City tunnel operators send people on foot through power, water and telecom tunnels to look for hot cable joints, leaks and bad air. They want to do this daily without anyone underground. We make patrol robots for such operators and need a wheeled tunnel inspection robot with a pan-tilt head that carries a zoom and a thermal camera. It must find its own way, measure the air, speak to people it meets and charge itself. One stop button must halt all motion while the pictures stay on. A dead robot must be pushable. Each operator wants its own colour and fleet number on the sides, changeable without repainting. Zones with explosive gas are excluded.

We plan 40 a year. The build cost should stay under $15,000 without cameras and navigation sensors. We have sheet-metal, machining and assembly shops, and regular suppliers of castings, mouldings, extrusions, printed parts, formed plastics, rubber and electronics.

| Need | Target or limit |
|---|---|
| Width, length, height at any head position | 750, 900, 900 mm |
| Turning round | in a 1.2 m aisle |
| Mass | 80 kg |
| Speed | 1 m/s |
| Ramp, climbing and holding | 15° |
| Ridge under one wheel, all wheels touching | 15 mm |
| Shock | 2 g vertical, 1 g level |
| Round | 8 h at 120 W mean, 36 V; recharge in 3 h |
| Camera height | 550 mm or more |
| Head | endless pan, tilt ±90°, 45°/s, 0.5 kg spare at a camera |
| Existing floor dock | 150 mm high, 200 wide; two contacts 30 apart, sprung up to 200 mm; 43.8 V, 15 A |
| Surroundings | 0 to 40 °C, dripping water, IP54 |

---

**What the tunnel asks of the machine**

I budget 60 kg at first. Adding up the pieces gives nearer 69 kg, still to be weighed, so I work with 70 kg, or 172 N a wheel.

- Ramp: 70 × 9.81 × sin 15° × 0.127 m / 4 = 5.6 N m a wheel.
- Turning on the spot, with the weight on one diagonal and friction at 0.7: track and wheelbase are nearly equal, so drive and side force share the grip. 0.7 × 343 N / √2 × 0.127 m = 22 N m. This case sizes the drive.
- Round: 8 h × 120 W = 960 Wh.

**1. Turn by skidding**

Steered wheels on a 500 mm wheelbase at 30° of lock put the outer front wheel on a radius of 500 / sin 30° = 1,000 mm. That is a 2 m circle, too wide for the aisle. Tracks turn on the spot but add idlers and wearing belts. Four fixed wheels on a 510 mm track sweep about 1.0 m. The price is scrubbed tyres and high torque, so I take bought foam-filled tyres, 254 × 152 mm, which can't go flat.

**2. Put each drive inside its wheel**

The battery fills the middle of the body and leaves 37 mm beside its opening, too little for a 70 mm motor. Each wheel therefore holds a frameless 200 W motor, a brake and a 36:1 planetary reducer in a turned housing. Torque is 0.64 × 36 × 0.9 = 20.7 N m, which I rate at 20, with 40 peak. A hard spin runs slightly over the rating, for seconds. At 500°/s the tyre does 1.1 m/s.

The tyre's centre plane lies 8 mm from the middle of the inner 6204 bearing, so weight hardly bends the axle. Side force in a spin puts about 22 N m / 22 mm = 1 kN on each bearing, and the weight adds up to 0.5 kN at the inner one, against a static rating near 6.5 kN. The axle is 42CrMo4 with two keys. The brake holds 0.62 × 36 = 22 N m a wheel.

**3. Let the wheels follow the floor**

A rigid chassis would lift a wheel on the ridge. Each wheel hangs on a 162 mm arm of 10 mm S355 plate. The arm is the same on both faces, so one piece serves four corners. A gas spring gives 400 N × 71 mm = 28 N m, and two polyurethane buffers straddle the bracket. The arm swings 12° up and 4° down, 31 and 10 mm at the wheel.

The ridge splits into about 4 mm at each arm, and an unloaded wheel hangs about 5 mm. At full bump the wheel pushes on its arm with about (400 N × 79 mm + 45 N m) / 154 mm = 500 N.

**4. A folded backbone and a belly over the dock**

A tube frame needs many cuts, welds and added plates. One 3 mm 5052 sheet, laser cut and bent to a hat section, gives a tub for battery and drivers, and wings that roof the wheel arches. Three flat plates welded on close its ends and carry the wings into the nose.

The 216 mm wide belly hangs below. The hatch, its lowest point, is 184 mm up, so the dock's housing passes under it. The charging contacts sit at 185.5 mm, within the sprung contacts' reach.

The lithium iron phosphate battery holds 36 V × 30 Ah = 1,080 Wh. I choose that chemistry for its lower fire risk underground. Two latches with thumb screws press it up against foam pads under two straps.

**5. Cover it without expensive tools**

An injection mould can't pay back at 40 a year. The shell is vacuum formed ABS, 4 mm thick, with routed openings. Flat 5052 plates on foam gaskets close the deck, nose and rear. Bolted side inserts carry the operator's colour and number. Three of the five nuts on each sit inside the closed shell, so a change of colour still means taking off head and deck; screws from outside must replace them. The loudspeaker box is printed in PA12. Its slots feed air to the gas sensor.

**6. A head that stays where it points**

A planetary drive would need a brake on each axis to hold the cameras after a stop. A worm with a 4.1° lead angle locks itself. Pan and tilt each have the same drive: NEMA 17 stepper, 2:1 belt and 50-tooth wheel, 100:1 in all. It gives 0.2 N m × 100 × 0.4 = 8 N m at 45°/s. The spare 0.5 kg at a pod's front needs 0.6 N m. An eccentric bush sets the mesh and takes up wear.

Pan turns on two 6006 bearings round a fixed hollow spindle with a slip ring, because wound cables would end its travel. One hollow tilt shaft in two 6004 bearings carries both pods, one camera in each. Its axis is 629 mm up, 207 above the deck. The pods sweep a 150 mm radius, so they clear the deck by 57.

Head housing and pods are sawn from 6063 extrusions with tapped ribs. A 6 mm bridge on four posts carries the head, so the 2 mm deck needn't.

**7. Wires that move**

- Each wheel has two 6 mm leads. They bow past the pivot and run under a guard on the arm, 5 mm from the tyre.
- Head wiring rises through base, spindle and slip ring. Camera leads follow the tilt in a slack loop and enter the shaft through a window.
- Someone in front of the robot can't reach a stop button at the rear, so a second one stands on the front plate beside the scanner, about 400 mm up. In each, one contact drops the wheel contactor and brake release, the other the head's motor rail. Cameras and radio stay live.
- A lit button at the rear releases the brakes for pushing. It works only while held, or the robot could run away on a ramp. The brief wants a dead robot pushable, so with a flat battery a small reserve battery on the tray feeds the brakes. It holds 25.6 V × 1.5 Ah = 38 Wh. The brakes take 4 × 5 W = 20 W, so it lasts 1.9 h when new, over 3 km at 0.5 m/s. A charger or power pack at the rear socket does the same.

**How the pieces are made**

- Laser cut, bent where needed: frame, belly, tray, straps, brackets, plates, arms, gaskets and pads.
- Turned: drive housings, caps, axles, rims, hub, spindle, tilt shaft, worms and posts.
- Milled: corner brackets, pan base, head floor and lid, worm blocks and bezels.
- Bought: motors, reducers, brakes, worm wheels, bearings, seals, gas springs, batteries, electronics, cameras and scanner.

**Assembly and service**

1. Weld and coat the frame. Fit drivers, latch posts, posts, mounts and glands, then the belly.
2. Build each drive on its arm, hang the arm in its bracket, add the gas spring and bolt the corner on.
3. Fit straps, loaded tray, bridge, scanner brackets and edge seal.
4. Lower the shell with its rear panel. Add front plate with its stop button, scanner and deck.
5. Build the head with both worm drives and the tilt shaft, then bolt it on. Clamp the open pods to the shaft, plug in the cameras and close up.
6. Fit battery, hatch and wheels. Test the stop circuit with the wheels raised.

The battery comes out downwards after twelve hatch screws and two thumb screws. That is slow, but daily charging is at the dock. With plain latches its 9 kg would drop as the second one opens. So each latch has a pin that stands 4 mm up in the battery's case, and can't swing out while it bears the weight. Both thumb screws are loosened by 6 mm, a support lifts the battery 5 mm off the latches, and only then do they swing. A thumb screw has 12 mm of thread in its post and still lets the battery go if it is taken right out, so the support goes under first.

**Check against the brief**

| Target | Verdict |
|---|---|
| Width, length | met without bumpers: 662 mm; about 770 to the antennas, 782 with the arms at full bump, which leaves both bumpers 900 − 782 = 118 mm |
| Height | met: 629 + √(139² + 57²) = 779 mm at the worst tilt |
| Turning | met without bumpers: about 1.02 m even at full bump; up to √(662² + 900²) = 1,117 mm with them, to be tested |
| Mass | about 69 kg estimated, without bumpers; to be weighed |
| Speed | met: 1.1 m/s |
| Ramp | met: 5.6 N m needed, 20 rated, 22 braked |
| Ridge | to be tested; uneven wheel loads cut the margin, and if a wheel lifts, the rebound buffers must be softer |
| Shock | not shown yet: bridge, straps, latches and arms to be calculated for 2 g vertical and 1 g level; whole robot to be tested |
| Round | met with a new battery: 1,080 / 120 = 9 h; missed at 80% capacity: 864 / 120 = 7.2 h, so it needs a larger battery, or a new one at 960 / 1,080 = 89% |
| Recharge | 30 Ah / 15 A = 2 h plus the tail; to be tested |
| Camera height | met: 629 mm with the head level, 598 at full bump |
| Head | met: endless pan; pins stop tilt near 93°; 8 N m at 45°/s |
| Dock | housing and contact height fit by size; the belly's square front edge, 188 mm up, would strike contacts standing at 200, so it needs a lead-in ramp, which isn't drawn yet; contact to be tested |
| Pushing when dead | brakes can be released; push force to be measured |
| Finding its way, air, speech | scanner, gas sensor and loudspeaker are drawn; their working is to be tested |
| 0 to 40 °C, IP54 | to be tested |
| Cost | not costed, so quotes must be added up before release; served by folded sheet, extrusions, the formed shell, the common arm and the common worm drive |

There is no bumper, so the robot could pin someone who can't reach a stop button. Both ends need a pressure-sensitive bumper that clears the dock's 200 mm high contacts, sets the speed near people by its travel, and cuts the wheel drives but not the brake release, so that the robot can be pushed off. Its travel, that speed and its mounts beyond the swinging wheels are still to be worked out.

Weak spots still open: there is no towing eye, and the frame needs one at each end. The deck is one piece under the head, so the head must come off before the electronics tray can be lifted out, and so must the shell, as the tray is larger than its opening. The front plate's gasket is bonded, so removing the plate costs a gasket. I must ask the operators whether they can live with that much work; if not, deck and tray have to be split. The wiper passes the head with only 2 mm to spare, so the tolerances between them must be added up.

The bumpers aren't in the model below yet. I won't release it without them.

design.py (build123d, millimetres) builds the pieces and their assembly, and ends with product, the parts list, where each made piece names the folder of its shop programs. Its other words: bodies: what moves as one, the first standing still; joins: how the copies of a body hold; joints: a tree, each at 0 in the pose drawn; stops: copies that meet at the end of a range; loops: pins that close a linkage; couples: gears, screws, belts and cables; rolls: how it runs on the floor; cables: drawn only; order: each copy with the way it comes from, and how far; show: about six seconds of the product at work; along: threaded on before the wire is fixed; bends: pressed aside as the other moves; yearly: how many are made in a year; spec: the ratings, loads, sizes and flows of such a product; drives: what moves each axis; tools: tool points with their payload. Part 1 of 5:

FILE: design.py
"""Utility tunnel inspection robot: four sprung wheels with in-wheel drives, and a pan-tilt head with zoom and thermal cameras."""

import math
from copy import deepcopy
from functools import cache

from build123d import *


# ---- Running gear
TYRE_D, TYRE_W, TYRE_LUGS, LUG_H = 254, 152, 15, 8
TRACK, WHEELBASE = 510, 500
ARM_LENGTH, ARM_ANGLE, ARM_T, ARM_X = 162, 30, 10, 161
ARM_HUB_R, ARM_EYE_R, ARM_EAR_R, ARM_STUD = 48, 26, 13, (-49, 47)
ARM_WINDOW, ARM_BORE = ((64, -23), 9, (124, -16), 7), 70.5
ARM_TRAVEL = (-4, 12)  # degrees of droop, under the drive's peak pull, and of bump: 10 and 31 mm at the wheel
BUFFER_D, BUFFER_L, BUFFER_Z, BUFFER_STUD, BUFFER_PRELOAD, HORN_T = 20, 20, 38, 13, 1, 13  # on two horns, above the pivot
LEAD_D, LEAD_RISE, GUARD_START, GUARD_TOP, GUARD_W, GUARD_T, GUARD_H = 6, 56, 79, 13, 30, 2, 8  # the wheel's leads rise so far from the pivot
BOSS_D, BOSS_L, PIVOT_D, PIVOT_L, BUSH_D, BUSH_L, BUSH_FLANGE = 34, 30, 16, 50, 20, 14, 2
BRACKET_W, CHEEK_T, CLEVIS_BELOW, CLEVIS_ROOF, ROOF_T = 44, 10, 20, 29, 25
WEB_T, BRACKET_BOLT_Y, BRACKET_BOLT_Z = 14, 13, 47  # above the pivot
SPRING_TUBE_D, SPRING_ROD_D, SPRING_TUBE, SOCKET_D, BALL_D, STUD_REACH = 22, 10, (22, 180), 20, 13, 13
SPRING_TOP, SPRING_STROKE, SPRING_SAG = 88, 50, 15  # upper ball above the pivot; it stands so far in

# ---- Wheel drive, along its axis from the arm's outer face
HOUSING_D, HOUSING_PCD, CAP_T, COVER_T = 90, 80, 6, 1.5
OUTLET_X, OUTLET_Y, OUTLET_Z, OUTLET_FLAT, KEEPER_PCD = 41, 8, 8, 15.5, 82  # two glands on a flat
HOUSING_FLANGE, HOUSING_BAND, HOUSING_WAIST, CAP_RIM, ROTOR_FLOAT, ROTOR_SEAT = 22, (82, 35), 77, (65, 5), 1, 22.02
STATOR_D, STATOR_BORE, STATOR_Z, STATOR_GRIP_Z, ROTOR_BORE, ROTOR_Z = 70, 42, (20, 43), 29, 28, (24, 38)
REDUCER_D, REDUCER_Z, REDUCER_PCD, REDUCER_PILOT, WHEEL_RATIO = 66, (46, 82), 56, 42, 36
BRAKE_D, BRAKE_Z, BRAKE_PCD, ENCODER_ROOM, ENCODER_Z, ENCODER_PCD, LEAD_AT, LEAD_HOLE = 48, (2, 16), 40, 62, -7, 30, (26.5, -8), 4.5
NOSE_D, NOSE_END, AXLE_BEARINGS, AXLE_LAND = 68, 136, (90, 112), 28
AXLE_END, AXLE_END_D, HUB_D, HUB_Z, HUB_PCD, HUB_SPIGOT = 62, 18, 68, (138, 148), 52, 30
RIM_D, RIM_PCD, RIM_SCREWS, DISC_T, RIM_Z = 168, 142, 8, 4, (20, 158)
BEAD_D, BEAD_W, WELL_D, BARREL_BORE, BEAD_GRIP, DISH_D, DISH_WEB = 152, 15, 138, 132, 0.5, 120, 6

# ---- Frame and belly
BELLY_W, BELLY_L, BELLY_Z, BELLY_T, BELLY_LIP, BELLY_TAB = 216, 516, 188, 2, 26, 24
BELLY_FRONT_SCREWS = (95, 198)
FRAME_W, FRAME_Z, WING_Z, FRAME_T = 240, 240, 320, 3
FRAME_INSET, FRAME_END, BULKHEAD_Y, BULKHEAD_H, GLAND_Y, GLAND_Z = 13, 310, -290, 74, (156, 177), 299  # inset from the shell's rim
EDGE_SEAL_T, EDGE_SEAL_SEAT, EDGE_SEAL_SQUEEZE = 6, 6, 2
BELLY_BOLT_X, STRAP_Y, BELLY_BOLT_Y, STRAP_W, STRAP_T, STRAP_FOOT = 94, 70, 215, 30, 2, 108
BATTERY, BATTERY_Z, PAD, PAD_T, PAD_SQUEEZED, DOCK_Y, DOCK_WINDOW = (156, 320, 120), 198, (100, 24), 10, 7, 225, (60, 26)
BATTERY_PLUGS = {"plus": (-14, 206), "minus": (-45, 210), "data": (-37, 224), "socket": (-55, 224), "dock": (-66, 208)}  # x and z on its rear face
LATCH_Y, LATCH_L, LATCH_R, LATCH_T = 172, 24, 9, 4
LATCH_PIN, CATCH_HOLE = (4, 8), (9, 5)  # diameter and length; the battery's hole for it, with room for the battery's play
HATCH, HATCH_Y, HATCH_T, HATCH_WINDOW, HATCH_SCREWS = (204, 454), -25, 3, (164, 414), (184, 434)
POST_D, BRIDGE, BRIDGE_POSTS, CABLE_HOLE = 16, (294, 144, 6), (276, 116), 40
SLEEVE_D = 8
TRAY_W, TRAY_Y, TRAY_T, MOUNT_H, MOUNT_X, MOUNT_Y = 304, (-262, 165), 3, 15, 138, (-246, 152)
TRAY_SLOT, TRAY_SLOTS = (36, 22), [(-48, -186), (-4, -218)]  # cable ways over battery bay and rear driver
CONTROLLER, CONTROLLER_AT, CONTROLLER_HOLES, BOARD_T, STANDOFF_H = (110, 80), (75, -200), (100, 70), 1.6, 10
UNITS = {  # size, pitch of the four M4 holes underneath, places
    "Motor driver": ((140, 80, 32), (120, 60), [(0, -242), (0, 220)]),
    "Inertial unit": ((30, 50, 22), (18, 38), [(170, 15)]),
    "Dock contacts": ((90, 50, 20), (76, 36), [(0, DOCK_Y)]),
    "Computer": ((150, 110, 36), (130, 90), [(-50, 92)]),
    "Router": ((84, 100, 26), (68, 84), [(85, 92)]),
    "Head converter": ((70, 70, 30), (56, 56), [(80, -80)]),
    "Computer converter": ((70, 70, 30), (56, 56), [(-80, -50)]),
    "Contactor": ((50, 60, 34), (36, 46), [(-100, -205)]),
    "Fuse holder": ((66, 26, 22), (52, 14), [(46, -183)]),
    "Terminal block": ((60, 30, 20), (46, 16), [(-92, -130)]),
    "Reserve battery": ((68, 160, 26), (50, 140), [(0, -62)]),
    "Gas sensor": ((44, 56, 26), (32, 40), [(48, -272)]),
}

# ---- Shell and its plates
SHELL_Z, SHELL_TOP, SHELL_WALL, SHELL_R = 238, 418, 4, 16
SHELL_DRAFT = 3
SHELL_PLAN = [(174, -363), (207, -322), (207, 115), (137, 361)]
SLOPE_Y, SLOPE = 85, 15
ARCHES, ARCH_LEAN, ARCH_R = {150: 134, -165: 185}, 24, 25  # y where each begins: x that it is cut back to
TAIL, TAIL_Y = (140, 167), -315  # half widths of the tail at the rim and under the arches
PLATE_T, GASKET_T, GASKET_GAP, PLATE_R = 2, 3, 2, 10
GASKET_HOLE = 7  # round the inserts
DECK_W, DECK_Y, DECK_SCREW_X, DECK_SCREW_Y = 344, (-322, 76), 162, (-310, 64)
DECK_WINDOW, DECK_WINDOW_Y, WINDOW_R = (300, 346), -123, 12
DECK_EDGE_X = 96  # two more screws in the rear edge
FRONT_PLAN, FRONT_SCREWS = [(172, 12), (172, 36), (108, 260)], [(162, 25), (100, 248)]  # down the slope
FRONT_WINDOW = (150, 136)
FRONT_STOP, FRONT_STOP_HOLE = (114, 100), 44  # down the slope; the shell's hole lets the slanting button in as the plate comes straight down
PANEL_PLAN, PANEL_SCREWS = [(131, 26), (160, 163)], [(122, 37), (147, 153)]  # up from the rim
PANEL_WINDOW = [(102, 45), (102, 96), (142, 112), (142, 149)]
PANEL_ROUND = {  # hole, places
    "Stop button": (22, [(0, 133)]),
    "Sonar": (18, [(-124, 132), (124, 132)]),
    "Lit button": (19, [(47, 100), (78, 100)]),
    "Charge socket": (24, [(-58, 104)]),
    "Antenna socket": (6.5, [(-78, 133), (78, 133)]),
}
PANEL_SQUARE = {"Main switch": ((36, 26), (-60, 64)), "Battery gauge": ((49, 23), (66, 63))}
DATA_PORT, DATA_SCREWS, DATA_AT = (16, 9), 28, [(0, 78), (0, 59)]
INSERT_PLAN, INSERT_T = [(-300, 96), (-176, 96), (-150, 14), (98, 14), (98, 154), (-300, 154)], 1.5
INSERT_STUDS = [(-286, 125), (-100, 140), (84, 140), (84, 28), (-136, 28)]
ANTENNA_L, ANTENNA_SPLAY = 170, (-31, 35)
BOX, BOX_Y, BOX_WALL, GRILLE_D, GRILLE_Z = (172, 80, 54), -280, 2.5, 40, 28
BOX_SCREWS, BOX_BEVEL, SPEAKER_D, BOX_LEAD, BOX_LEAD_D = [(79, -10), (79, 26)], 16, 45, (0, -262), 20
SCANNER_Y, SCANNER_Z, SCANNER_D, SCANNER_PADS, SCANNER_SCREWS = 250, 327, 104, 106, (17, 62, 86)  # to each side; two heights
SCANNER_LAMPS, SCANNER_PLUGS = [(-12, 63), (0, 63), (12, 63), (-12, 50), (12, 50)], [(20, -15), (-20, -15)]
SCANNER_ARM_W, SCANNER_ARM_T, SCANNER_FOOT_X, SCANNER_FOOT_PITCH = 48, 3, 133, 20

# ---- Head
PAN, TILT = -5, 3
PAN_Y, TILT_Z = -60, 629
BASE_FLANGE, BASE_FLANGE_T, BASE_D, BASE_H, BASE_EDGE, BASE_BOLTS = 148, 8, 140, 64, 3, 120
BASE_ROOM, BASE_ROOF, BASE_WIRES, SPINDLE_FLANGE, SPINDLE_FLANGE_T, SPINDLE_PCD = 128, 14, 20, 68, 6, 54
BASE_DOWEL, BASE_DOWEL_PITCH = (4, 14), 138
HEAD_W, HEAD_L, HEAD_R, HEAD_Z, HEAD_TOP, HEAD_CAP, LID_EDGE, FLOOR_EDGE = 118, 148, 5, 494, 714, 10, 2, 1
HEAD_SIDE, HEAD_FACE, HEAD_PORTS, LID_SKIN, SEAL_T, SEAL_GAP = 6, 4, (103, 133), 4, 1, 0.8
FLANGE_D, FLANGE_PCD, NECK_H, HUB_BODY = 92, 78, 7, 66
PAN_BEARINGS, PAN_HUB_TOP, PAN_LAND, SPINDLE_TOP, WIRE_BORE = (497, 513), 528, 38, 555, 12
TILT_SPIGOT, TILT_BEARING_X, TILT_SPOT, TILT_FLANGE_T, TILT_END, TILT_FLOAT = 68, 44, 0.5, 5, 93, 0.15
STOP_D, STOP_L, STOP_R, STOP_X, STOP_ANGLE, STOP_DISC = 6, 20, 27, 38, 106, (38, 33, 43)  # the disc's diameter and faces
TILT_COLLAR, WIRE_SLOT = 30, (14, 28, 11)  # middle, length, width
MODULE, WHEEL_TEETH, WHEEL_D, WHEEL_FACE, WHEEL_HUB, WHEEL_BORE, BACKLASH = 1.25, 50, 66, 10, (36, 14), 25, 0.02
WORM_PITCH_D, WORM_LENGTH, WORM_SPAN, WORM_END, WORM_SHIM, HOME_R = 17.5, 26, 46, 51, 0.2, 25.5
ECCENTRIC_HOLE, ECCENTRIC_THROW, ECCENTRIC_H = 7.2, 0.8, 3
BLOCK_H, BLOCK_BASE, BLOCK_TOP, BLOCK_Y, BLOCK_BASE_Y, BLOCK_END, BLOCK_SCREWS = 36, 12, 15, (27, 59), 35, 3, (14, 52)
MOTOR_AT, MOTOR_PLATE_T, PLATE_SCREWS, HOME_SCREWS = (43, 38.4), 3, [(33, -17), (54, -17), (54, 10)], [(-6, 12), (6, 12)]
NEMA_BODY, NEMA_L, NEMA_HOLES, NEMA_PILOT = 42.3, 40, 31, 22  # NEMA 17
PULLEY_TEETH, BELT_PITCH, BELT_W, PULLEY_X = (20, 40), 2, 6, 35
HEAD_BOARD, HEAD_BOARD_Y, HEAD_BOARD_HOLES, HEAD_STANDOFF = (88, 70), 13, (78, 60), 8
CARRIER_Z, CARRIER_T, CARRIER_H, CARRIER_SCREWS = 670, 2, 20, (46, 13)  # the screws' pitch and height
SLIP_WALL, SLIP_TOP, SLIP_W, SLIP_FOOT, SLIP_PCD = -35, 558, 38, (11, -50), 28
POD_X, POD_D, POD_W, POD_Y, POD_CAP_T, BEZEL_T, POD_PORTS = 122, 114, 100, (-135, 108), 3, 10, (85, 54)
POD_WALL, POD_FLAT, POD_FLANGE, POD_FLANGE_T, POD_SPIGOT, POD_HUB, POD_PCD = 3.5, 5, 62, 8, 40, 31, 50
CLAMP, CLAMP_Z, CLAMP_SCREWS, CLAMP_FLAT, O_RING_Z, O_RING_GROOVE = (37, 12, 6), 20, 28, 8, 5, (23.2, 2.7)  # for a 20 x 2 ring
RING_D, RING_H, WINDOW_D, WINDOW_T, APERTURE, THERMAL_D, BEZEL_EDGE = 72, 8, 66, 3, 60, 32, 1.5
WINDOW_SEAL_T, BEZEL_BORE, LAMP_T, LAMP_STEM, WIPER_T, BLADE_T, BLADE_PRESS = 0.5, 64, 4, 4, 2, 3, 0.3
LAMP_R, LAMP_W, LAMP_ANGLE, WIPER_Z, WIPER_PARK = 46, 8, 56, -44, 4
WIPER_L = 80  # ends with its blade, to pass the head's side
WIPER_SWEEP = 135
SLED_W, SLED_L, SLED_Z, SLED_T, CAMERA_SCREWS, CAMERA_Y = 58, 92, -31, 2, (30, 36), -62
SLED_TAB, SLED_SCREWS = (43, -22, 14), [(38, -17), (38, 9)]  # reach, from, to

# ---- Standard parts
PITCH = {2.5: 0.45, 3: 0.5, 4: 0.7, 5: 0.8, 6: 1, 8: 1.25, 12: 1.75}
CLEAR = {2.5: 2.9, 3: 3.4, 4: 4.5, 5: 5.5, 6: 6.6, 8: 9}
CLINCH = {3: (4.2, 6.3, 1.5), 4: (5.4, 7.9, 2), 5: (6.4, 8.7, 2)}  # shank, body, height
BEARINGS = {608: (8, 22, 7), 6004: (20, 42, 12), 6006: (30, 55, 13), 6204: (20, 47, 14)}
AXLE_KEY, WHEEL_KEY, WHEEL_KEY_Z = (6, 20, 3.5), (6, 14, 3.5), -4.5  # DIN 6885: width, length, depth in the shaft
SEAT, PLAY, LEAD_IN = 0.008, 0.05, 0.5  # grip of a bearing's ring (k5, M6); under a pilot's bore; chamfer
AXLE_GROOVE, PAN_GROOVE, DOWEL_HOLE = (49.5, 1.85), (58, 2.15), 5.97  # DIN 472: diameter, width; for a 6 m6 dowel

# ---- Sizes that follow
AXLE_Z, ARM_FACE = TYRE_D / 2, ARM_X + ARM_T / 2
PIVOT_Y = WHEELBASE / 2 - ARM_LENGTH * math.cos(math.radians(ARM_ANGLE))
PIVOT_Z = AXLE_Z + ARM_LENGTH * math.sin(math.radians(ARM_ANGLE))
SPRING_X = ARM_X - ARM_T / 2 - STUD_REACH
CLEVIS = (ARM_X - BOSS_L / 2 - BUSH_FLANGE - 0.1, ARM_X + BOSS_L / 2 + BUSH_FLANGE + 0.1)
FLOOR_TOP, WING_TOP = FRAME_Z + FRAME_T, WING_Z + FRAME_T
TRAY_Z, HATCH_TOP = WING_TOP + MOUNT_H, BELLY_Z - SEAL_GAP
BATTERY_TOP, TILT_SEAT_X = BATTERY_Z + BATTERY[2], HEAD_W / 2 - TILT_SPOT
POST_TOP, DECK_Z = SHELL_TOP - SHELL_WALL, SHELL_TOP + GASKET_GAP
DECK_TOP = DECK_Z + PLATE_T
BASE_TOP, HEAD_FLOOR = DECK_TOP + BASE_H, HEAD_Z + HEAD_CAP
TUBE_Z = (HEAD_FLOOR + SEAL_GAP, HEAD_TOP - HEAD_CAP - SEAL_GAP)
PAN_WHEEL_Z, TILT_WHEEL_X = HEAD_FLOOR + BLOCK_H, BLOCK_H + HEAD_SIDE - HEAD_W / 2
WORM_LEAD = math.pi * MODULE
WORM_ANGLE = math.degrees(math.atan(MODULE / WORM_PITCH_D))
WHEEL_PITCH_D = MODULE * WHEEL_TEETH
WORM_CENTRES = (WHEEL_PITCH_D + WORM_PITCH_D) / 2
SEATS = {number: (outside - SEAT, width) for number, (_, outside, width) in BEARINGS.items()}
BRAKE_FLAT, SUN_FLAT = (4.5, BRAKE_Z[0] - 1, BRAKE_Z[1] + 1), (2.3, REDUCER_Z[0] + 8, AXLE_END - 1)  # height over the axis, from, to
WORM_FLAT, WHEEL_KEYWAY, BLOCK_SEAT = (3.4, WORM_END - 8, WORM_END + 1), WHEEL_BORE / 2 + 2.8, WORM_SPAN + 2 * BEARINGS[608][2] + WORM_SHIM
POD_FLANGE_X = POD_X - POD_W / 2 - POD_FLANGE_T
POD_FLATS = [(CLAMP_FLAT, z - CLAMP[1] / 2 - 0.1, z + CLAMP[1] / 2 + 0.1) for z in (s * (POD_FLANGE_X + CLAMP_Z) for s in (-1, 1))]
AXLE_KEYWAY = (AXLE_END + (AXLE_KEY[1] - AXLE_KEY[0]) / 2, AXLE_KEY[0], AXLE_KEY[1] + AXLE_KEY[0], AXLE_KEY[2])  # it runs out at the shaft's end
HORNS = (-BRACKET_W / 2 - BUFFER_L, BRACKET_W / 2 + BUFFER_L - BUFFER_PRELOAD)  # their faces: bump, rebound
BLOCK_X = (-WORM_SPAN / 2 - BEARINGS[608][2] - BLOCK_END, WORM_SPAN / 2 + BEARINGS[608][2])
UP, DOWN = (Align.CENTER, Align.CENTER, Align.MIN), (Align.CENTER, Align.CENTER, Align.MAX)
HERE, FLIP = Pos(), Rot(180, 0, 0)


# ---- Places. A hole's or screw's place has its z pointing out of the work.
def facing(origin, z, x):
    return Plane(origin, x_dir=x, z_dir=z).location


def ring(pcd, count, start=0):
    return [Rot(0, 0, start + 360 * k / count) * Pos(pcd / 2, 0) for k in range(count)]


def grid(dx, dy):
    return [Pos(i * dx / 2, j * dy / 2) for i in (-1, 1) for j in (-1, 1)]


def points(spots):
    return [Pos(*spot) for spot in spots]


def both(half):
    """A right half and its mirror image, in order round the outline."""
    return [*half, *[(-x, y) for x, y in reversed(half)]]


def on(*levels):
    """Each place of the last list on each place of the lists before it."""
    places = [HERE]
    for level in levels:
        places = [p * q for p in places for q in (level if isinstance(level, list) else [level])]
    return places


def top(z):
    return Pos(0, 0, z)


def under(z):
    return top(z) * FLIP


def unit_holes(*names):
    return [place for name in names for place in on(points(UNITS[name][2]), grid(*UNITS[name][1]))]


def spring_ends(bump=0):
    """Upper and lower ball of a front gas spring, as (y, z)."""
    lower = Vector(ARM_LENGTH - ARM_STUD[0], ARM_STUD[1]).rotate(Axis.Z, bump - ARM_ANGLE)
    return Vector(PIVOT_Y, PIVOT_Z + SPRING_TOP), Vector(PIVOT_Y, PIVOT_Z) + lower


SPRING_L = (spring_ends()[1] - spring_ends()[0]).length
CORNERS = {"rear left": (-1, -1), "rear right": (1, -1), "front left": (-1, 1), "front right": (1, 1)}
LEAN = math.tan(math.radians(SHELL_DRAFT))
REAR_FACE = facing((0, SHELL_PLAN[0][1], SHELL_Z), (0, -1, LEAN), (1, 0, 0))
REAR_SQUARE = Plane(REAR_FACE.position, x_dir=(1, 0, 0), z_dir=(0, -1, 0))
SLOPE_FACE = Pos(0, SLOPE_Y, SHELL_TOP) * Rot(-SLOPE, 0, 0)
SIDE_FACES = [facing((s * SHELL_PLAN[1][0], 0, SHELL_Z), (1, 0, s * LEAN), (0, 1, 0)) for s in (-1, 1)]
SIDE_STUDS = [*on(SIDE_FACES[0], points(INSERT_STUDS), FLIP), *on(SIDE_FACES[1], points(INSERT_STUDS))]
DECK_HOLES = points(both([(DECK_SCREW_X, y) for y in DECK_SCREW_Y]))
FRONT_HOLES = points(both(FRONT_SCREWS))
PANEL_HOLES = points([*both(PANEL_SCREWS), (0, PANEL_SCREWS[0][1]), (0, PANEL_SCREWS[1][1] + 3)])
DATA_HOLES = on(points(DATA_AT), ring(DATA_SCREWS, 2))
DECK_EDGE_HOLES, BOX_HOLES, BASE_DOWELS = points(both([(DECK_EDGE_X, DECK_SCREW_Y[0])])), points(both(BOX_SCREWS)), ring(BASE_DOWEL_PITCH, 2)
SHELL_INSERTS = [*on(SLOPE_FACE, FRONT_HOLES), *on(REAR_FACE, PANEL_HOLES), *on(top(SHELL_TOP), DECK_EDGE_HOLES)]
BRIDGE_HOLES, BASE_HOLES = grid(*BRIDGE_POSTS), grid(BASE_BOLTS, BASE_BOLTS)
POST_HOLES = [*DECK_HOLES, *on(Pos(0, PAN_Y), BRIDGE_HOLES)]
MOUNT_HOLES = points(both([(MOUNT_X, y) for y in MOUNT_Y]))
STRAP_HOLES, BELLY_HOLES = grid(2 * BELLY_BOLT_X, 2 * STRAP_Y), grid(2 * BELLY_BOLT_X, 2 * BELLY_BOLT_Y)
HATCH_HOLES = on(Pos(0, HATCH_Y), [*grid(*HATCH_SCREWS), *grid(HATCH_SCREWS[0], HATCH_SCREWS[1] / 2), *ring(HATCH_SCREWS[0], 2), *ring(HATCH_SCREWS[1], 2, 90)])
LATCH_HOLES = ring(2 * LATCH_Y, 2, 90)
BELLY_FRONT_HOLES = [facing((x, BELLY_L / 2, z), (0, 1, 0), (1, 0, 0)) for x, z in both([BELLY_FRONT_SCREWS])]
END_HOLES = [facing((s * BELLY_W / 2, BELLY_L / 2 - 14, z), (s, 0, 0), (0, 1, 0)) for s in (-1, 1) for z in (BELLY_Z + 12, FRAME_Z - 12)]
ENDS = [HERE, Rot(0, 0, 180)]
SCANNER_FEET = [Pos(SCANNER_FOOT_X, s * SCANNER_FOOT_PITCH / 2) for s in (-1, 1)]
SCANNER_HOLES = [facing((SCANNER_PADS / 2, s * SCANNER_SCREWS[0], SCANNER_Z + z), (1, 0, 0), (0, 1, 0)) for z in SCANNER_SCREWS[1:] for s in (-1, 1)]
SCANNER_THREADS = [*SCANNER_HOLES[1:], *on(ENDS[1], [SCANNER_HOLES[0], *SCANNER_HOLES[2:]])]  # the lower screw of each side is the front one
BRACKETS = [Pos(0, sy * PIVOT_Y, PIVOT_Z) * Rot(0, 0, 90 - 90 * sx) for sx, sy in CORNERS.values()]
WALL_BOLTS = [facing((FRAME_W / 2, s * BRACKET_BOLT_Y, BRACKET_BOLT_Z), (-1, 0, 0), (0, 1, 0)) for s in (-1, 1)]
WING_BOLTS = [Pos(ARM_X - ARM_T / 2 + WEB_T / 2, s * BRACKET_BOLT_Y, WING_Z - PIVOT_Z) for s in (-1, 1)]
GLANDS = [facing((sx * FRAME_W / 2, sy * y, GLAND_Z), (sx, 0, 0), (0, 1, 0)) for sx, sy in CORNERS.values() for y in GLAND_Y]
YOKE = Pos(ARM_LENGTH, 0) * Rot(0, 0, -ARM_ANGLE)  # on the arm, at its pivot: x points away from the wheel, y up
BUFFER_SEATS = [YOKE * facing((x, BUFFER_Z, 0), (-x, 0, 0), (0, 1, 0)) for x in HORNS]
LEAD_BEND = ARM_LENGTH - LEAD_RISE / math.cos(math.radians(ARM_ANGLE))
GUARD_HOLES = [Pos(GUARD_START + 5, 10), Pos(LEAD_BEND + 5, -6), *[YOKE * Pos(s * 10 - LEAD_RISE, GUARD_TOP - 5) for s in (-1, 1)]]
HOUSING_HOLES, RIM_HOLES, HUB_HOLES = ring(HOUSING_PCD, 6, 30), ring(RIM_PCD, RIM_SCREWS), ring(HUB_PCD, 4, 45)
REDUCER_HOLES, BRAKE_HOLES, ENCODER_HOLES = ring(REDUCER_PCD, 4, 45), ring(BRAKE_PCD, 3, 60), ring(ENCODER_PCD, 2, 90)
OUTLETS = [facing((OUTLET_X, s * OUTLET_Y, OUTLET_Z), (1, 0, 0), (0, 1, 0)) for s in (1, -1)]  # power, signals
KEEPER_HOLES = ring(KEEPER_PCD, 2, 60)
STATOR_GRIPS = [Rot(0, 0, angle) * facing((HOUSING_BAND[0] / 2, 0, STATOR_GRIP_Z), (1, 0, 0), (0, 1, 0)) for angle in (90, 180)]
FLANGE_HOLES, SPINDLE_HOLES, POD_HOLES, SLIP_HOLES = ring(FLANGE_PCD, 4, 45), ring(SPINDLE_PCD, 4, 45), ring(POD_PCD, 4, 45), ring(SLIP_PCD, 3, 90)
BLOCK_HOLES, SLIP_FEET, SLED_HOLES = points(both([BLOCK_SCREWS])), points(both([SLIP_FOOT])), points(both(SLED_SCREWS))
BLOCK_PIVOT, BLOCK_ECCENTRIC = BLOCK_HOLES[1], BLOCK_HOLES[0] * Pos(ECCENTRIC_THROW, 0)
CARRIER_HOLES = [facing((s * HEAD_W / 2, HEAD_BOARD_Y + k * CARRIER_SCREWS[0] / 2, CARRIER_Z + CARRIER_SCREWS[1]), (s, 0, 0), (0, 1, 0)) for s in (-1, 1) for k in (-1, 1)]
STOP_HOLES = [Rot(0, 0, s * STOP_ANGLE) * Pos(STOP_R, 0) for s in (-1, 1)]
ALONG_X = facing((0, 0, 0), (1, 0, 0), (0, 1, 0))
TILT_SIDES = on(ENDS, top(TILT_Z), ALONG_X)
TILT_DRIVE = Pos(TILT_WHEEL_X, 0, TILT_Z) * ALONG_X * Rot(0, 0, 90)  # the worm stands behind the shaft
BOARD_SEAT = Pos(0, HEAD_BOARD_Y, CARRIER_Z)
WIRE_WINDOW = Plane((0, 0, WIRE_SLOT[0]), x_dir=(0, 0, 1), z_dir=(0, -1, 0))
POD_SIDE = facing((-POD_W / 2, 0, 0), (-1, 0, 0), (0, 1, 0))
CLAMP_SEAT = facing((-CLAMP_FLAT, 0, CLAMP_Z), (-1, 0, 0), (0, 1, 0))
CLAMP_HOLES = ring(CLAMP_SCREWS, 2)


# ---- Features and sketches
def drill(places, d, depth):
    with Locations(*places):
        Cylinder(d / 2, depth, align=DOWN, mode=Mode.SUBTRACT)


def tap(places, d, depth):
    """A blind thread, drilled three pitches deeper."""
    drill(places, d, depth)
    drill(places, core(d), depth + 3 * PITCH[d])


def core(d):
    return round(d - PITCH[d] + 0.001, 2 if d < 3 else 1)


def countersink(places, d, depth):
    """For ISO 10642."""
    drill(places, CLEAR[d], depth)
    with Locations(*places):
        Cone(d / 2, 1.12 * d, 0.62 * d, align=DOWN, mode=Mode.SUBTRACT)


def block(x, y, z, mode=Mode.ADD):
    with Locations((sum(x) / 2, sum(y) / 2, sum(z) / 2)):
        Box(abs(x[1] - x[0]), abs(y[1] - y[0]), abs(z[1] - z[0]), mode=mode)


def rod(d, z0, z1, mode=Mode.ADD):
    with Locations(top(min(z0, z1))):
        Cylinder(d / 2, abs(z1 - z0), align=UP, mode=mode)


def turn(*corners):
    """Revolves (diameter, z) corners about z; a third size chamfers that corner."""
    spots, outline = [Vector(c[0] / 2, c[1]) for c in corners], []
    for k, corner in enumerate(corners):
        beside = (spots[k - 1], spots[(k + 1) % len(spots)])
        outline += [spots[k] + (other - spots[k]).normalized() * corner[2] for other in beside] if len(corner) > 2 else [spots[k]]
    with BuildSketch(Plane.XZ) as section:
        Polygon(*outline, align=None)
    revolve(section.sketch, Axis.Z)


def rounded(corners, radius, plane=Plane.XY):
    area = sum(a[0] * b[1] - a[1] * b[0] for a, b in zip(corners, [*corners[1:], corners[0]]))
    with BuildSketch(plane) as outline:
        Polygon(*(corners if area > 0 else corners[::-1]), align=None)
        if radius:
            fillet(outline.vertices(), radius)
    return outline.sketch


def oblong(w, h, radius, centre=(0, 0), plane=Plane.XY):
    return rounded([(centre[0] + x, centre[1] + y) for x, y in both([(w / 2, -h / 2), (w / 2, h / 2)])], radius, plane)


def bent(plane, t, *path):
    """The section of a sheet that lies left of a square path, bent at an inside radius of t."""
    spots = [Vector(*p) for p in path]
    left = [(b - a).normalized().rotate(Axis.Z, 90) * t for a, b in zip(spots, spots[1:])]
    inner = [spots[0] + left[0], *[p + a + b for p, a, b in zip(spots[1:], left, left[1:])], spots[-1] + left[-1]]
    radii = [2 * t if a.cross(b).Z > 0 else t for a, b in zip(left, left[1:])]
    with BuildSketch(plane) as section:
        Polygon(*spots, *inner[::-1], align=None)
        for corner, radius in [*zip(spots[1:], radii), *zip(inner[1:], [3 * t - r for r in radii])]:
            fillet(section.vertices().sort_by_distance(corner)[0], radius)
    return section.sketch


def tangents(a, ra, b, rb):
    """The four corners of the web between two circles."""
    way, turn_by = (Vector(*b) - Vector(*a)), math.degrees(math.acos((ra - rb) / math.dist(a, b)))
    sides = [way.normalized().rotate(Axis.Z, s * turn_by) for s in (-1, 1)]
    return [Vector(*a) + sides[0] * ra, Vector(*b) + sides[0] * rb, Vector(*b) + sides[1] * rb, Vector(*a) + sides[1] * ra]


def link(a, ra, b, rb):
    with BuildSketch() as outline:
        Polygon(*tangents(a, ra, b, rb), align=None)
        for centre, radius in ((a, ra), (b, rb)):
            with Locations(centre):
                Circle(radius)
    return outline.sketch


def flat(height, start, end):
    """On the +x side of a shaft."""
    block((height, height + 3), (-8, 8), (start, end), Mode.SUBTRACT)


def keyway(d, z, width, length, depth, angle=0):
    """A keyway to DIN 6885, on the +x side of a shaft or at an angle to it."""
    with BuildSketch(Plane(Rot(0, 0, angle) * facing((d / 2 - depth, 0, z), (1, 0, 0), (0, 0, 1)))) as slot:
        SlotOverall(length, width)
    extrude(slot.sketch, depth + 1, mode=Mode.SUBTRACT)


# ---- Running gear
@cache
def make_tyre():
    """10 x 6.00-6 bar-tread tyre, foam filled; its beads are tight on the barrel and squeezed by both discs."""
    crown, side, bead, seat = TYRE_D / 2, TYRE_W / 2, (RIM_Z[1] - RIM_Z[0]) / 2 + BEAD_GRIP, BEAD_D / 2 - BEAD_GRIP
    shoulder = [(crown - 1.5, 26), (crown - 6, 52), (crown - 12, side - 7)]
    with BuildSketch(Plane.XZ) as carcass:
        with BuildLine():
            Polyline((RIM_D / 2 + 1, -bead), (seat, -bead), (seat, bead), (RIM_D / 2 + 1, bead))
            Polyline((crown - 18, 12 - side), (crown - LUG_H - 1, -30), (crown - LUG_H - 1, 30), (crown - 18, side - 12))
            for s in (-1, 1):
                ThreePointArc((RIM_D / 2 + 1, s * bead), (crown - 29, s * (side - 2)), (crown - 18, s * (side - 12)))
        make_face()
    with BuildPart() as lug:
        turn(*[(2 * r, z) for r, z in [(crown - 33, -20), (crown, -20), (crown, 8), *shoulder, (crown - 24, side), (crown - 33, side - 6)]])
        extrude(rounded([(4, -16), (-4, -16), (-6, 2), (15, side + 1), (29, side + 1), (8, 2)], 0, Plane.YZ.offset(crown - 45)), 48, mode=Mode.INTERSECT)
    with BuildPart() as tyre:
        revolve(carcass.sketch, Axis.Z)
        sides = (lug.part, lug.part.mirror(Plane.XY))
        add([place * deepcopy(sides[k % 2]) for k, place in enumerate(ring(0, 2 * TYRE_LUGS))])
    return tyre.part


@cache
def make_rim_barrel():
    a, b = RIM_Z
    with BuildPart() as barrel:
        turn((BARREL_BORE, a, LEAD_IN), (BEAD_D, a, 1), (BEAD_D, a + BEAD_W), (WELL_D, a + BEAD_W), (WELL_D, b - BEAD_W), (BEAD_D, b - BEAD_W), (BEAD_D, b, 1), (BARREL_BORE, b, LEAD_IN))
        tap(on(RIM_HOLES, [under(a), top(b)]), 4, 10)
    return barrel.part


@cache
def make_inner_disc():
    with BuildPart() as disc:
        rod(RIM_D, 0, DISC_T)
        rod(HOUSING_D + 2, 0, DISC_T, Mode.SUBTRACT)
        countersink(on(RIM_HOLES, under(0)), 4, DISC_T)
    return disc.part


@cache
def make_outer_disc():
    seat, dish, face = HUB_Z[1], HUB_Z[1] + DISH_WEB, RIM_Z[1] + DISC_T
    with BuildPart() as disc:
        turn((HUB_SPIGOT, seat, LEAD_IN), (BARREL_BORE - 2 * PLAY, seat, 1), (BARREL_BORE - 2 * PLAY, RIM_Z[1]), (RIM_D, RIM_Z[1], LEAD_IN), (RIM_D, face, 1), (DISH_D, face, 2), (DISH_D, dish), (HUB_SPIGOT, dish))
        drill(on(HUB_HOLES, top(dish)), CLEAR[8], DISH_WEB)
        countersink(on(RIM_HOLES, top(face)), 4, DISC_T)
    return disc.part


@cache
def make_drive_housing():
    """Motor and reducer at the arm's end; two set screws hold the stator. Both 6204 sit in one bore, between a shoulder and a DIN 472 ring."""
    seat, width = SEATS[6204]
    groove = AXLE_BEARINGS[1] + width
    with BuildPart() as housing:
        turn((STATOR_D, 0, LEAD_IN), (HOUSING_D, 0, LEAD_IN), (HOUSING_D, HOUSING_FLANGE, 1), (HOUSING_BAND[0], HOUSING_FLANGE), (*HOUSING_BAND, 1), (HOUSING_WAIST, HOUSING_BAND[1]),
             (HOUSING_WAIST, AXLE_BEARINGS[0], 2), (NOSE_D, AXLE_BEARINGS[0]), (NOSE_D, NOSE_END, 1),
             (seat, NOSE_END, LEAD_IN), (seat, groove + AXLE_GROOVE[1]), (AXLE_GROOVE[0], groove + AXLE_GROOVE[1]), (AXLE_GROOVE[0], groove), (seat, groove), (seat, AXLE_BEARINGS[0]),
             (REDUCER_PILOT, AXLE_BEARINGS[0]), (REDUCER_PILOT, REDUCER_Z[1], LEAD_IN), (REDUCER_D + 1, REDUCER_Z[1]), (REDUCER_D + 1, STATOR_Z[1]), (STATOR_D, STATOR_Z[1]))
        tap(on(HOUSING_HOLES, under(0)), 5, 14)
        tap(on(REDUCER_HOLES, under(REDUCER_Z[1])), 4, 11)
        tap(on(KEEPER_HOLES, under(0)), 4, 11)
        drill(STATOR_GRIPS, 4, 7)
        block((OUTLET_X, HOUSING_D), (-HOUSING_D / 2, HOUSING_D / 2), (0, OUTLET_FLAT), Mode.SUBTRACT)
        drill(OUTLETS, 10, 10)  # M10 x 1
    return housing.part


@cache
def make_axle():
    """Hub face: four M8 on a 52 circle round a 30 spigot. Two keys bear 35 MPa at 20 N m, 70 MPa at 40."""
    shoulder, nut = AXLE_BEARINGS[1] + BEARINGS[6204][2], REDUCER_Z[1] + 0.5
    with BuildPart() as axle:
        turn((0, AXLE_END), (AXLE_END_D - 0.02, AXLE_END, LEAD_IN), (AXLE_END_D - 0.02, nut), (20, nut, 0.6), (20, shoulder), (AXLE_LAND, shoulder, 1), (AXLE_LAND, HUB_Z[0]),
             (HUB_D, HUB_Z[0], LEAD_IN), (HUB_D, HUB_Z[1], LEAD_IN), (HUB_SPIGOT - PLAY, HUB_Z[1]), (HUB_SPIGOT - PLAY, HUB_Z[1] + DISH_WEB, 1), (0, HUB_Z[1] + DISH_WEB))
        drill(on(HUB_HOLES, top(HUB_Z[1])), 8, HUB_Z[1] - HUB_Z[0])
        for angle in (0, 180):
            keyway(AXLE_END_D, *AXLE_KEYWAY, angle)
    return axle.part


@cache
def make_spacer(bore, outside, length):
    with BuildPart() as spacer:
        turn((bore + 0.2, 0, 0.3), (outside, 0, 0.3), (outside, length, 0.3), (bore + 0.2, length, 0.3))
    return spacer.part


def make_axle_spacer():
    return make_spacer(20, 27, AXLE_BEARINGS[1] - AXLE_BEARINGS[0] - BEARINGS[6204][2])


@cache
def make_rotor_shaft():
    """Flats drive the brake disc and the sun pinion."""
    tail, journal, tip = ENCODER_Z + 1, REDUCER_Z[0] + BEARINGS[608][2], AXLE_END - 2.5
    with BuildPart() as shaft:
        turn((0, tail), (8 + SEAT, tail, LEAD_IN), (8 + SEAT, BRAKE_Z[0]), (11, BRAKE_Z[0], 0.3), (11, ROTOR_Z[0] - 1), (ROTOR_BORE - PLAY, ROTOR_Z[0] - 1, LEAD_IN), (ROTOR_BORE - PLAY, ROTOR_Z[1]),
             (ROTOR_BORE + 4, ROTOR_Z[1]), (ROTOR_BORE + 4, ROTOR_Z[1] + 3, LEAD_IN), (11, ROTOR_Z[1] + 3), (11, REDUCER_Z[0]), (8 + SEAT, REDUCER_Z[0]), (8 + SEAT, journal + 0.5, 0.3),
             (5.98, journal + 0.5), (5.98, tip, LEAD_IN), (0, tip))
        flat(*BRAKE_FLAT)
        flat(*SUN_FLAT)
    return shaft.part


@cache
def make_motor_cap():
    """Its spigot passes through the arm into the housing; it carries brake, encoder and the rear bearing, which slides in its seat against a wave washer."""
    face, floor = -ARM_T - CAP_T, BRAKE_Z[0] - BEARINGS[608][2] - ROTOR_FLOAT
    with BuildPart() as cap:
        turn((ENCODER_ROOM, face, LEAD_IN), (HOUSING_D, face, LEAD_IN), (HOUSING_D, -ARM_T), (STATOR_D - PLAY, -ARM_T), (STATOR_D - PLAY, CAP_RIM[1], LEAD_IN), CAP_RIM, (CAP_RIM[0], BRAKE_Z[0]),
             (ROTOR_SEAT, BRAKE_Z[0], LEAD_IN), (ROTOR_SEAT, floor), (17, floor), (17, ENCODER_Z), (ENCODER_ROOM, ENCODER_Z))
        drill(on(HOUSING_HOLES, under(face)), CLEAR[5], CAP_T)
        drill(on(BRAKE_HOLES, top(BRAKE_Z[0])), CLEAR[3], BRAKE_Z[0] - ENCODER_Z)
        drill(on(ENCODER_HOLES, top(BRAKE_Z[0])), 3, BRAKE_Z[0] - ENCODER_Z)
        drill([Pos(*LEAD_AT, BRAKE_Z[0])], LEAD_HOLE, BRAKE_Z[0] - ENCODER_Z)
    return cap.part


@cache
def make_encoder_cover():
    with BuildPart() as cover:
        rod(HOUSING_D, 0, COVER_T)
        drill(on(HOUSING_HOLES, top(COVER_T)), CLEAR[5], COVER_T)
    return cover.part


@cache
def make_swing_arm():
    """The same on both faces, so that it serves all four corners. Its horns carry the buffers that straddle the bracket."""
    (bump, rebound), crown, outside = HORNS, BUFFER_Z + BUFFER_D / 2, LEAD_RISE + GUARD_W / 2
    horns = ([(bump, -30), (bump, crown), (bump - HORN_T, crown), (bump - HORN_T, BUFFER_Z - 8), (-outside, GUARD_TOP), (-outside, -30)],
             [(0, 12), (rebound, 12), (rebound, crown), (rebound + HORN_T, crown), (rebound + HORN_T, 0), (0, -ARM_EYE_R + 2)])
    with BuildPart() as arm:
        with BuildSketch():
            add(link((0, 0), ARM_HUB_R, (ARM_LENGTH, 0), ARM_EYE_R))
            add(link((0, 0), ARM_HUB_R, ARM_STUD, ARM_EAR_R))
            add([YOKE * rounded(horn, 2) for horn in horns])
            add(link(*ARM_WINDOW), mode=Mode.SUBTRACT)
        extrude(amount=ARM_T / 2, both=True)
        face = top(ARM_T / 2)
        drill([face], ARM_BORE, ARM_T)
        drill([face * Pos(ARM_LENGTH, 0)], BOSS_D + 0.2, ARM_T)
        drill(on(face, HOUSING_HOLES), CLEAR[5], ARM_T)
        countersink(on([HERE, FLIP], KEEPER_HOLES, under(-ARM_T / 2)), 4, ARM_T)
        drill(on(face, GUARD_HOLES), CLEAR[3], ARM_T)
        drill([face * Pos(*ARM_STUD)], 8, ARM_T)
        drill(BUFFER_SEATS, 6, HORN_T)
    return arm.part


@cache
def make_cable_guard():
    """Holds the wheel's two leads flat on the arm, all the way past the tyre's wall."""
    end = (YOKE * Pos(-LEAD_RISE, GUARD_TOP)).position
    with BuildPart() as guard:
        with BuildSketch() as outline:
            with BuildLine():
                Polyline((GUARD_START, 0), (LEAD_BEND, 0), end)
                offset(amount=GUARD_W / 2, side=Side.BOTH)
            make_face()
            split(bisect_by=Plane.YZ.offset(GUARD_START))
            split(bisect_by=Plane(YOKE * facing((0, GUARD_TOP, 0), (0, -1, 0), (1, 0, 0))))
            fillet([v for v in outline.vertices() if v.X < GUARD_START + 0.01 or v.Y > end.Y - GUARD_W / 2], 3)
        extrude(amount=GUARD_T / 2, both=True)
        drill(on(GUARD_HOLES, top(GUARD_T / 2)), CLINCH[3][0], GUARD_T)
    return guard.part


@cache
def make_pivot_boss():
    with BuildPart() as boss:
        turn((BUSH_D, -BOSS_L / 2, LEAD_IN), (BOSS_D, -BOSS_L / 2, LEAD_IN), (BOSS_D, BOSS_L / 2, LEAD_IN), (BUSH_D, BOSS_L / 2, LEAD_IN))
    return boss.part


@cache
def make_corner_bracket():
    """A clevis for the arm, bolted to the frame's wall; the buffers bear on both ends of its roof, and a web up to the wing takes the gas spring."""
    wall, web, roof, outside = FRAME_W / 2, ARM_X - ARM_T / 2, CLEVIS_ROOF + ROOF_T, CLEVIS[1] + CHEEK_T
    corners = [(wall, -CLEVIS_BELOW), (CLEVIS[0], -CLEVIS_BELOW), (CLEVIS[0], CLEVIS_ROOF), (CLEVIS[1], CLEVIS_ROOF), (CLEVIS[1], -CLEVIS_BELOW), (outside, -CLEVIS_BELOW), (outside, roof),
               (web + WEB_T, roof), (web + WEB_T, WING_Z - PIVOT_Z), (web, WING_Z - PIVOT_Z), (web, roof), (wall, roof)]
    with BuildPart() as bracket:
        with BuildSketch(Plane.XZ) as outline:
            Polygon(*corners, align=None)
            fillet([v for v in outline.vertices() if any(math.dist((v.X, v.Y), corners[k]) < 0.01 for k in (2, 3, 7, 10))], 6.5)
        extrude(amount=BRACKET_W / 2, both=True)
        pivot = Pos(outside, 0, 0) * ALONG_X
        drill([pivot], PIVOT_D, PIVOT_L)  # ISO 7379 shoulder
        drill([pivot], 12, outside - wall)
        tap(WALL_BOLTS, 6, 12)
        tap(WING_BOLTS, 6, 15)
        drill([Pos(web + WEB_T, 0, SPRING_TOP) * ALONG_X], 8, WEB_T)
    return bracket.part


# ---- Frame
def wing_plan(inset=FRAME_INSET):
    """Follows the shell's wall."""
    with BuildSketch() as plan:
        Polygon(*both(SHELL_PLAN), align=None)
        offset(amount=-inset, kind=Kind.INTERSECTION)
        fillet(plan.vertices(), 8)
    return plan.sketch


@cache
def make_frame():
    """A hat section: the tub holds battery and drivers, the wings roof the wheel arches."""
    half, reach = FRAME_W / 2, SHELL_PLAN[1][0]
    with BuildPart() as frame:
        extrude(bent(Plane.XZ, FRAME_T, (-reach, WING_Z), (-half, WING_Z), (-half, FRAME_Z), (half, FRAME_Z), (half, WING_Z), (reach, WING_Z)), 400, both=True)
        extrude(wing_plan(), 400, mode=Mode.INTERSECT)
        split(bisect_by=Plane.XZ.offset(-FRAME_END))
        extrude(oblong(BATTERY[0] + 4, BATTERY[1] + 4, 4), FLOOR_TOP + 1, mode=Mode.SUBTRACT)
        drill(on([*STRAP_HOLES, *BELLY_HOLES, *LATCH_HOLES], top(FLOOR_TOP)), CLEAR[5], FRAME_T)
        extrude(oblong(*TRAY_SLOT, 8, TRAY_SLOTS[0]), FLOOR_TOP + 1, mode=Mode.SUBTRACT)
        drill(on(unit_holes("Motor driver", "Fuse holder"), top(FLOOR_TOP)), CLEAR[4], FRAME_T)
        drill(on(POST_HOLES, top(WING_TOP)), CLEAR[5], FRAME_T)
        drill(on([*MOUNT_HOLES, *unit_holes("Inertial unit")], top(WING_TOP)), CLEAR[4], FRAME_T)
        drill(on(Pos(0, SCANNER_Y), ENDS, SCANNER_FEET, top(WING_TOP)), CLINCH[5][0], FRAME_T)
        drill(on(BRACKETS, [*WALL_BOLTS, *WING_BOLTS], top(FRAME_T)), CLEAR[6], FRAME_T)
        drill(GLANDS, 12.2, FRAME_T)
    return frame.part


@cache
def make_bulkhead():
    half = FRAME_W / 2 - FRAME_T
    with BuildPart() as bulkhead:
        extrude(rounded(both([(half - 4, 0), (half, 4), (half, BULKHEAD_H)]), 0), FRAME_T)
    return bulkhead.part


@cache
def make_front_wall():
    """Shuts the tub's front end."""
    half = FRAME_W / 2 + FRAME_T
    with BuildPart() as wall:
        extrude(rounded(both([(half - 4, 0), (half, 4), (half, WING_Z - FRAME_Z)]), 0), FRAME_T)
    return wall.part


@cache
def make_nose_plate():
    """Carries the wings on to the shell's nose."""
    with BuildPart() as plate:
        extrude(wing_plan(), FRAME_T)
        split(bisect_by=Plane.XZ.offset(-FRAME_END), keep=Keep.BOTTOM)
    return plate.part


@cache
def make_edge_seal():
    """One strip, stuck on round the wings and through the tub's rear end; it stands out over the edge and presses on the shell."""
    t, wall, reach = EDGE_SEAL_T, FRAME_W / 2 - FRAME_T, SHELL_PLAN[1][0]
    below, above = both([(wall, FLOOR_TOP), (wall, WING_TOP), (reach, WING_TOP)]), both([(wall - t, FLOOR_TOP + t), (wall - t, WING_TOP + t), (reach, WING_TOP + t)])
    with BuildPart() as strip:
        with BuildSketch(Plane.XZ) as section:
            Polygon(*below[:3], *above[2::-1], *above[:2:-1], *below[3:], align=None)
            for level, radius in ((FLOOR_TOP, FRAME_T), (WING_TOP, 2 * FRAME_T), (WING_TOP + t, 2 * FRAME_T + t)):
                fillet([v for v in section.vertices() if abs(v.Y - level) < 0.01 and abs(v.X) < wall + 0.01], radius)
        extrude(amount=400, both=True)
        block((-reach, reach), (FRAME_END, 400), (FRAME_Z, WING_TOP + t), Mode.SUBTRACT)
        block((-reach, reach), (FRAME_END, 400), (WING_TOP, WING_TOP + t))
        add(shell_body(SHELL_WALL - EDGE_SEAL_SQUEEZE), mode=Mode.INTERSECT)
        extrude(wing_plan(FRAME_INSET + EDGE_SEAL_SEAT), 400, mode=Mode.SUBTRACT)
    return strip.part

@cache
def make_belly_pan():
    half, lip = BELLY_W / 2, BELLY_W / 2 - BELLY_LIP
    with BuildPart() as pan:
        extrude(bent(Plane.XZ, BELLY_T, (-lip, FRAME_Z), (-half, FRAME_Z), (-half, BELLY_Z), (half, BELLY_Z), (half, FRAME_Z), (lip, FRAME_Z)), BELLY_L / 2, both=True)
        drill(on([*STRAP_HOLES, *BELLY_HOLES], top(FRAME_Z)), CLINCH[5][0], BELLY_T)
        drill(on(ENDS, END_HOLES), CLEAR[4], BELLY_T)
        drill(on(unit_holes("Dock contacts"), under(BELLY_Z)), CLEAR[4], BELLY_T)
        extrude(oblong(DOCK_WINDOW[0] + 1, DOCK_WINDOW[1] + 1, 3, (0, DOCK_Y)), BELLY_Z + BELLY_T, mode=Mode.SUBTRACT)
        extrude(oblong(*HATCH_WINDOW, 6, (0, HATCH_Y)), BELLY_Z + BELLY_T, mode=Mode.SUBTRACT)
        drill(on(HATCH_HOLES, under(BELLY_Z)), CLINCH[4][0], BELLY_T)
    return pan.part


@cache
def make_hatch():
    """Only a cover: over it lie the battery, its latches and plugs, and the main fuse."""
    with BuildPart() as hatch:
        extrude(oblong(*HATCH, PLATE_R, (0, HATCH_Y)), HATCH_T)
        countersink(on(HATCH_HOLES, under(0)), 4, HATCH_T)
    return hatch.part


@cache
def make_hatch_gasket():
    with BuildPart() as gasket:
        extrude(oblong(*HATCH, PLATE_R, (0, HATCH_Y)), SEAL_T)
        extrude(oblong(*HATCH_WINDOW, 6, (0, HATCH_Y)), SEAL_T, mode=Mode.SUBTRACT)
        drill(on(HATCH_HOLES, top(SEAL_T)), CLEAR[4], SEAL_T)
    return gasket.part


@cache
def make_belly_end():
    half, face = BELLY_W / 2 - BELLY_T, BELLY_L / 2
    with BuildPart() as end:
        extrude(bent(Plane.XY.offset(BELLY_Z + 2 * BELLY_T), BELLY_T, (half, face - BELLY_TAB), (half, face), (-half, face), (-half, face - BELLY_TAB)), FRAME_Z - BELLY_Z - 4 * BELLY_T, dir=(0, 0, 1))
        block((8 - half, half - 8), (face - BELLY_T, face), (BELLY_Z + BELLY_T + 0.2, FRAME_Z - BELLY_T - 0.2))
        drill(on(END_HOLES, top(-BELLY_T)), CLINCH[4][0], BELLY_T)
    return end.part


@cache
def make_belly_front():
    with BuildPart() as end:
        add(make_belly_end())
        drill(BELLY_FRONT_HOLES, CLINCH[4][0], BELLY_T)
    return end.part


@cache
def make_belly_seam():
    """A bead of sealant all round the back of the belly end."""
    half, back = BELLY_W / 2 - BELLY_T, BELLY_L / 2 - BELLY_T
    with BuildPart() as bead:
        block((-half, half), (back - 5, back), (BELLY_Z + BELLY_T, FRAME_Z - BELLY_T))
        block((BELLY_LIP - BELLY_W / 2, BELLY_W / 2 - BELLY_LIP), (back - 5, back), (FRAME_Z - BELLY_T, FRAME_Z))
        block((6 - half, half - 6), (back - 5, back), (BELLY_Z + BELLY_T + 4, FRAME_Z - BELLY_T - 4), Mode.SUBTRACT)
        add([make_belly_pan(), make_belly_end()], mode=Mode.SUBTRACT)
    return bead.part


@cache
def make_battery_strap():
    half, high = BATTERY[0] / 2 + 3, BATTERY_TOP + PAD_SQUEEZED
    with BuildPart() as strap:
        extrude(bent(Plane.XZ, STRAP_T, (-STRAP_FOOT, FLOOR_TOP), (-half, FLOOR_TOP), (-half, high), (half, high), (half, FLOOR_TOP), (STRAP_FOOT, FLOOR_TOP)), STRAP_W / 2, both=True)
        drill(on(ring(2 * BELLY_BOLT_X, 2), under(FLOOR_TOP)), CLEAR[5], STRAP_T)
    return strap.part


@cache
def make_battery_pad():
    with BuildPart() as pad:
        extrude(oblong(*PAD, 3), PAD_T)
    return pad.part


@cache
def make_battery_latch():
    """Swung under the battery's end; its thumb screw then draws the battery up into the pads and clamps the latch on its post.
    Its pin stands in the battery's case, so that it can't swing out under the weight."""
    with BuildPart() as latch:
        with BuildSketch():
            with Locations((-LATCH_L / 2, 0)):
                SlotCenterToCenter(LATCH_L, 2 * LATCH_R)
        extrude(amount=LATCH_T)
        drill([top(LATCH_T)], CLEAR[5], LATCH_T)
        drill([Pos(-LATCH_L, 0, LATCH_T)], LATCH_PIN[0] - 0.03, LATCH_T)
    return latch.part


@cache
def make_post(length=POST_TOP - WING_TOP):
    with BuildPart() as post:
        turn((0, 0), (POST_D, 0, LEAD_IN), (POST_D, length, LEAD_IN), (0, length))
        tap([under(0), top(length)], 5, 14)
    return post.part


def make_latch_post():
    return make_post(FRAME_Z - BATTERY_Z)


@cache
def make_bridge():
    """Head seat: four M6 on a 120 square round a 40 cable hole; two dowels keep the pan's zero."""
    t = BRIDGE[2]
    with BuildPart() as bridge:
        extrude(oblong(*BRIDGE[:2], PLATE_R), t)
        drill([top(t)], CABLE_HOLE, t)
        drill(on(BASE_HOLES, top(t)), 6, t)
        drill(on(BASE_DOWELS, top(t)), BASE_DOWEL[0] - 0.03, t)
        countersink(on(BRIDGE_HOLES, top(t)), 5, t)
    return bridge.part


TRAY_UNITS = ("Computer", "Router", "Head converter", "Computer converter", "Contactor", "Terminal block", "Reserve battery")


@cache
def make_tray():
    face = top(TRAY_T)
    with BuildPart() as tray:
        extrude(oblong(TRAY_W, TRAY_Y[1] - TRAY_Y[0], PLATE_R, (0, sum(TRAY_Y) / 2)), TRAY_T)
        for spot in TRAY_SLOTS:
            extrude(oblong(*TRAY_SLOT, 8, spot), TRAY_T, mode=Mode.SUBTRACT)
        drill(on(Pos(0, PAN_Y), BRIDGE_HOLES, face), POST_D + 5, TRAY_T)
        drill(on([*MOUNT_HOLES, *unit_holes(*TRAY_UNITS)], face), CLEAR[4], TRAY_T)
        drill(on(Pos(*CONTROLLER_AT), grid(*CONTROLLER_HOLES), face), CLINCH[3][0], TRAY_T)
    return tray.part
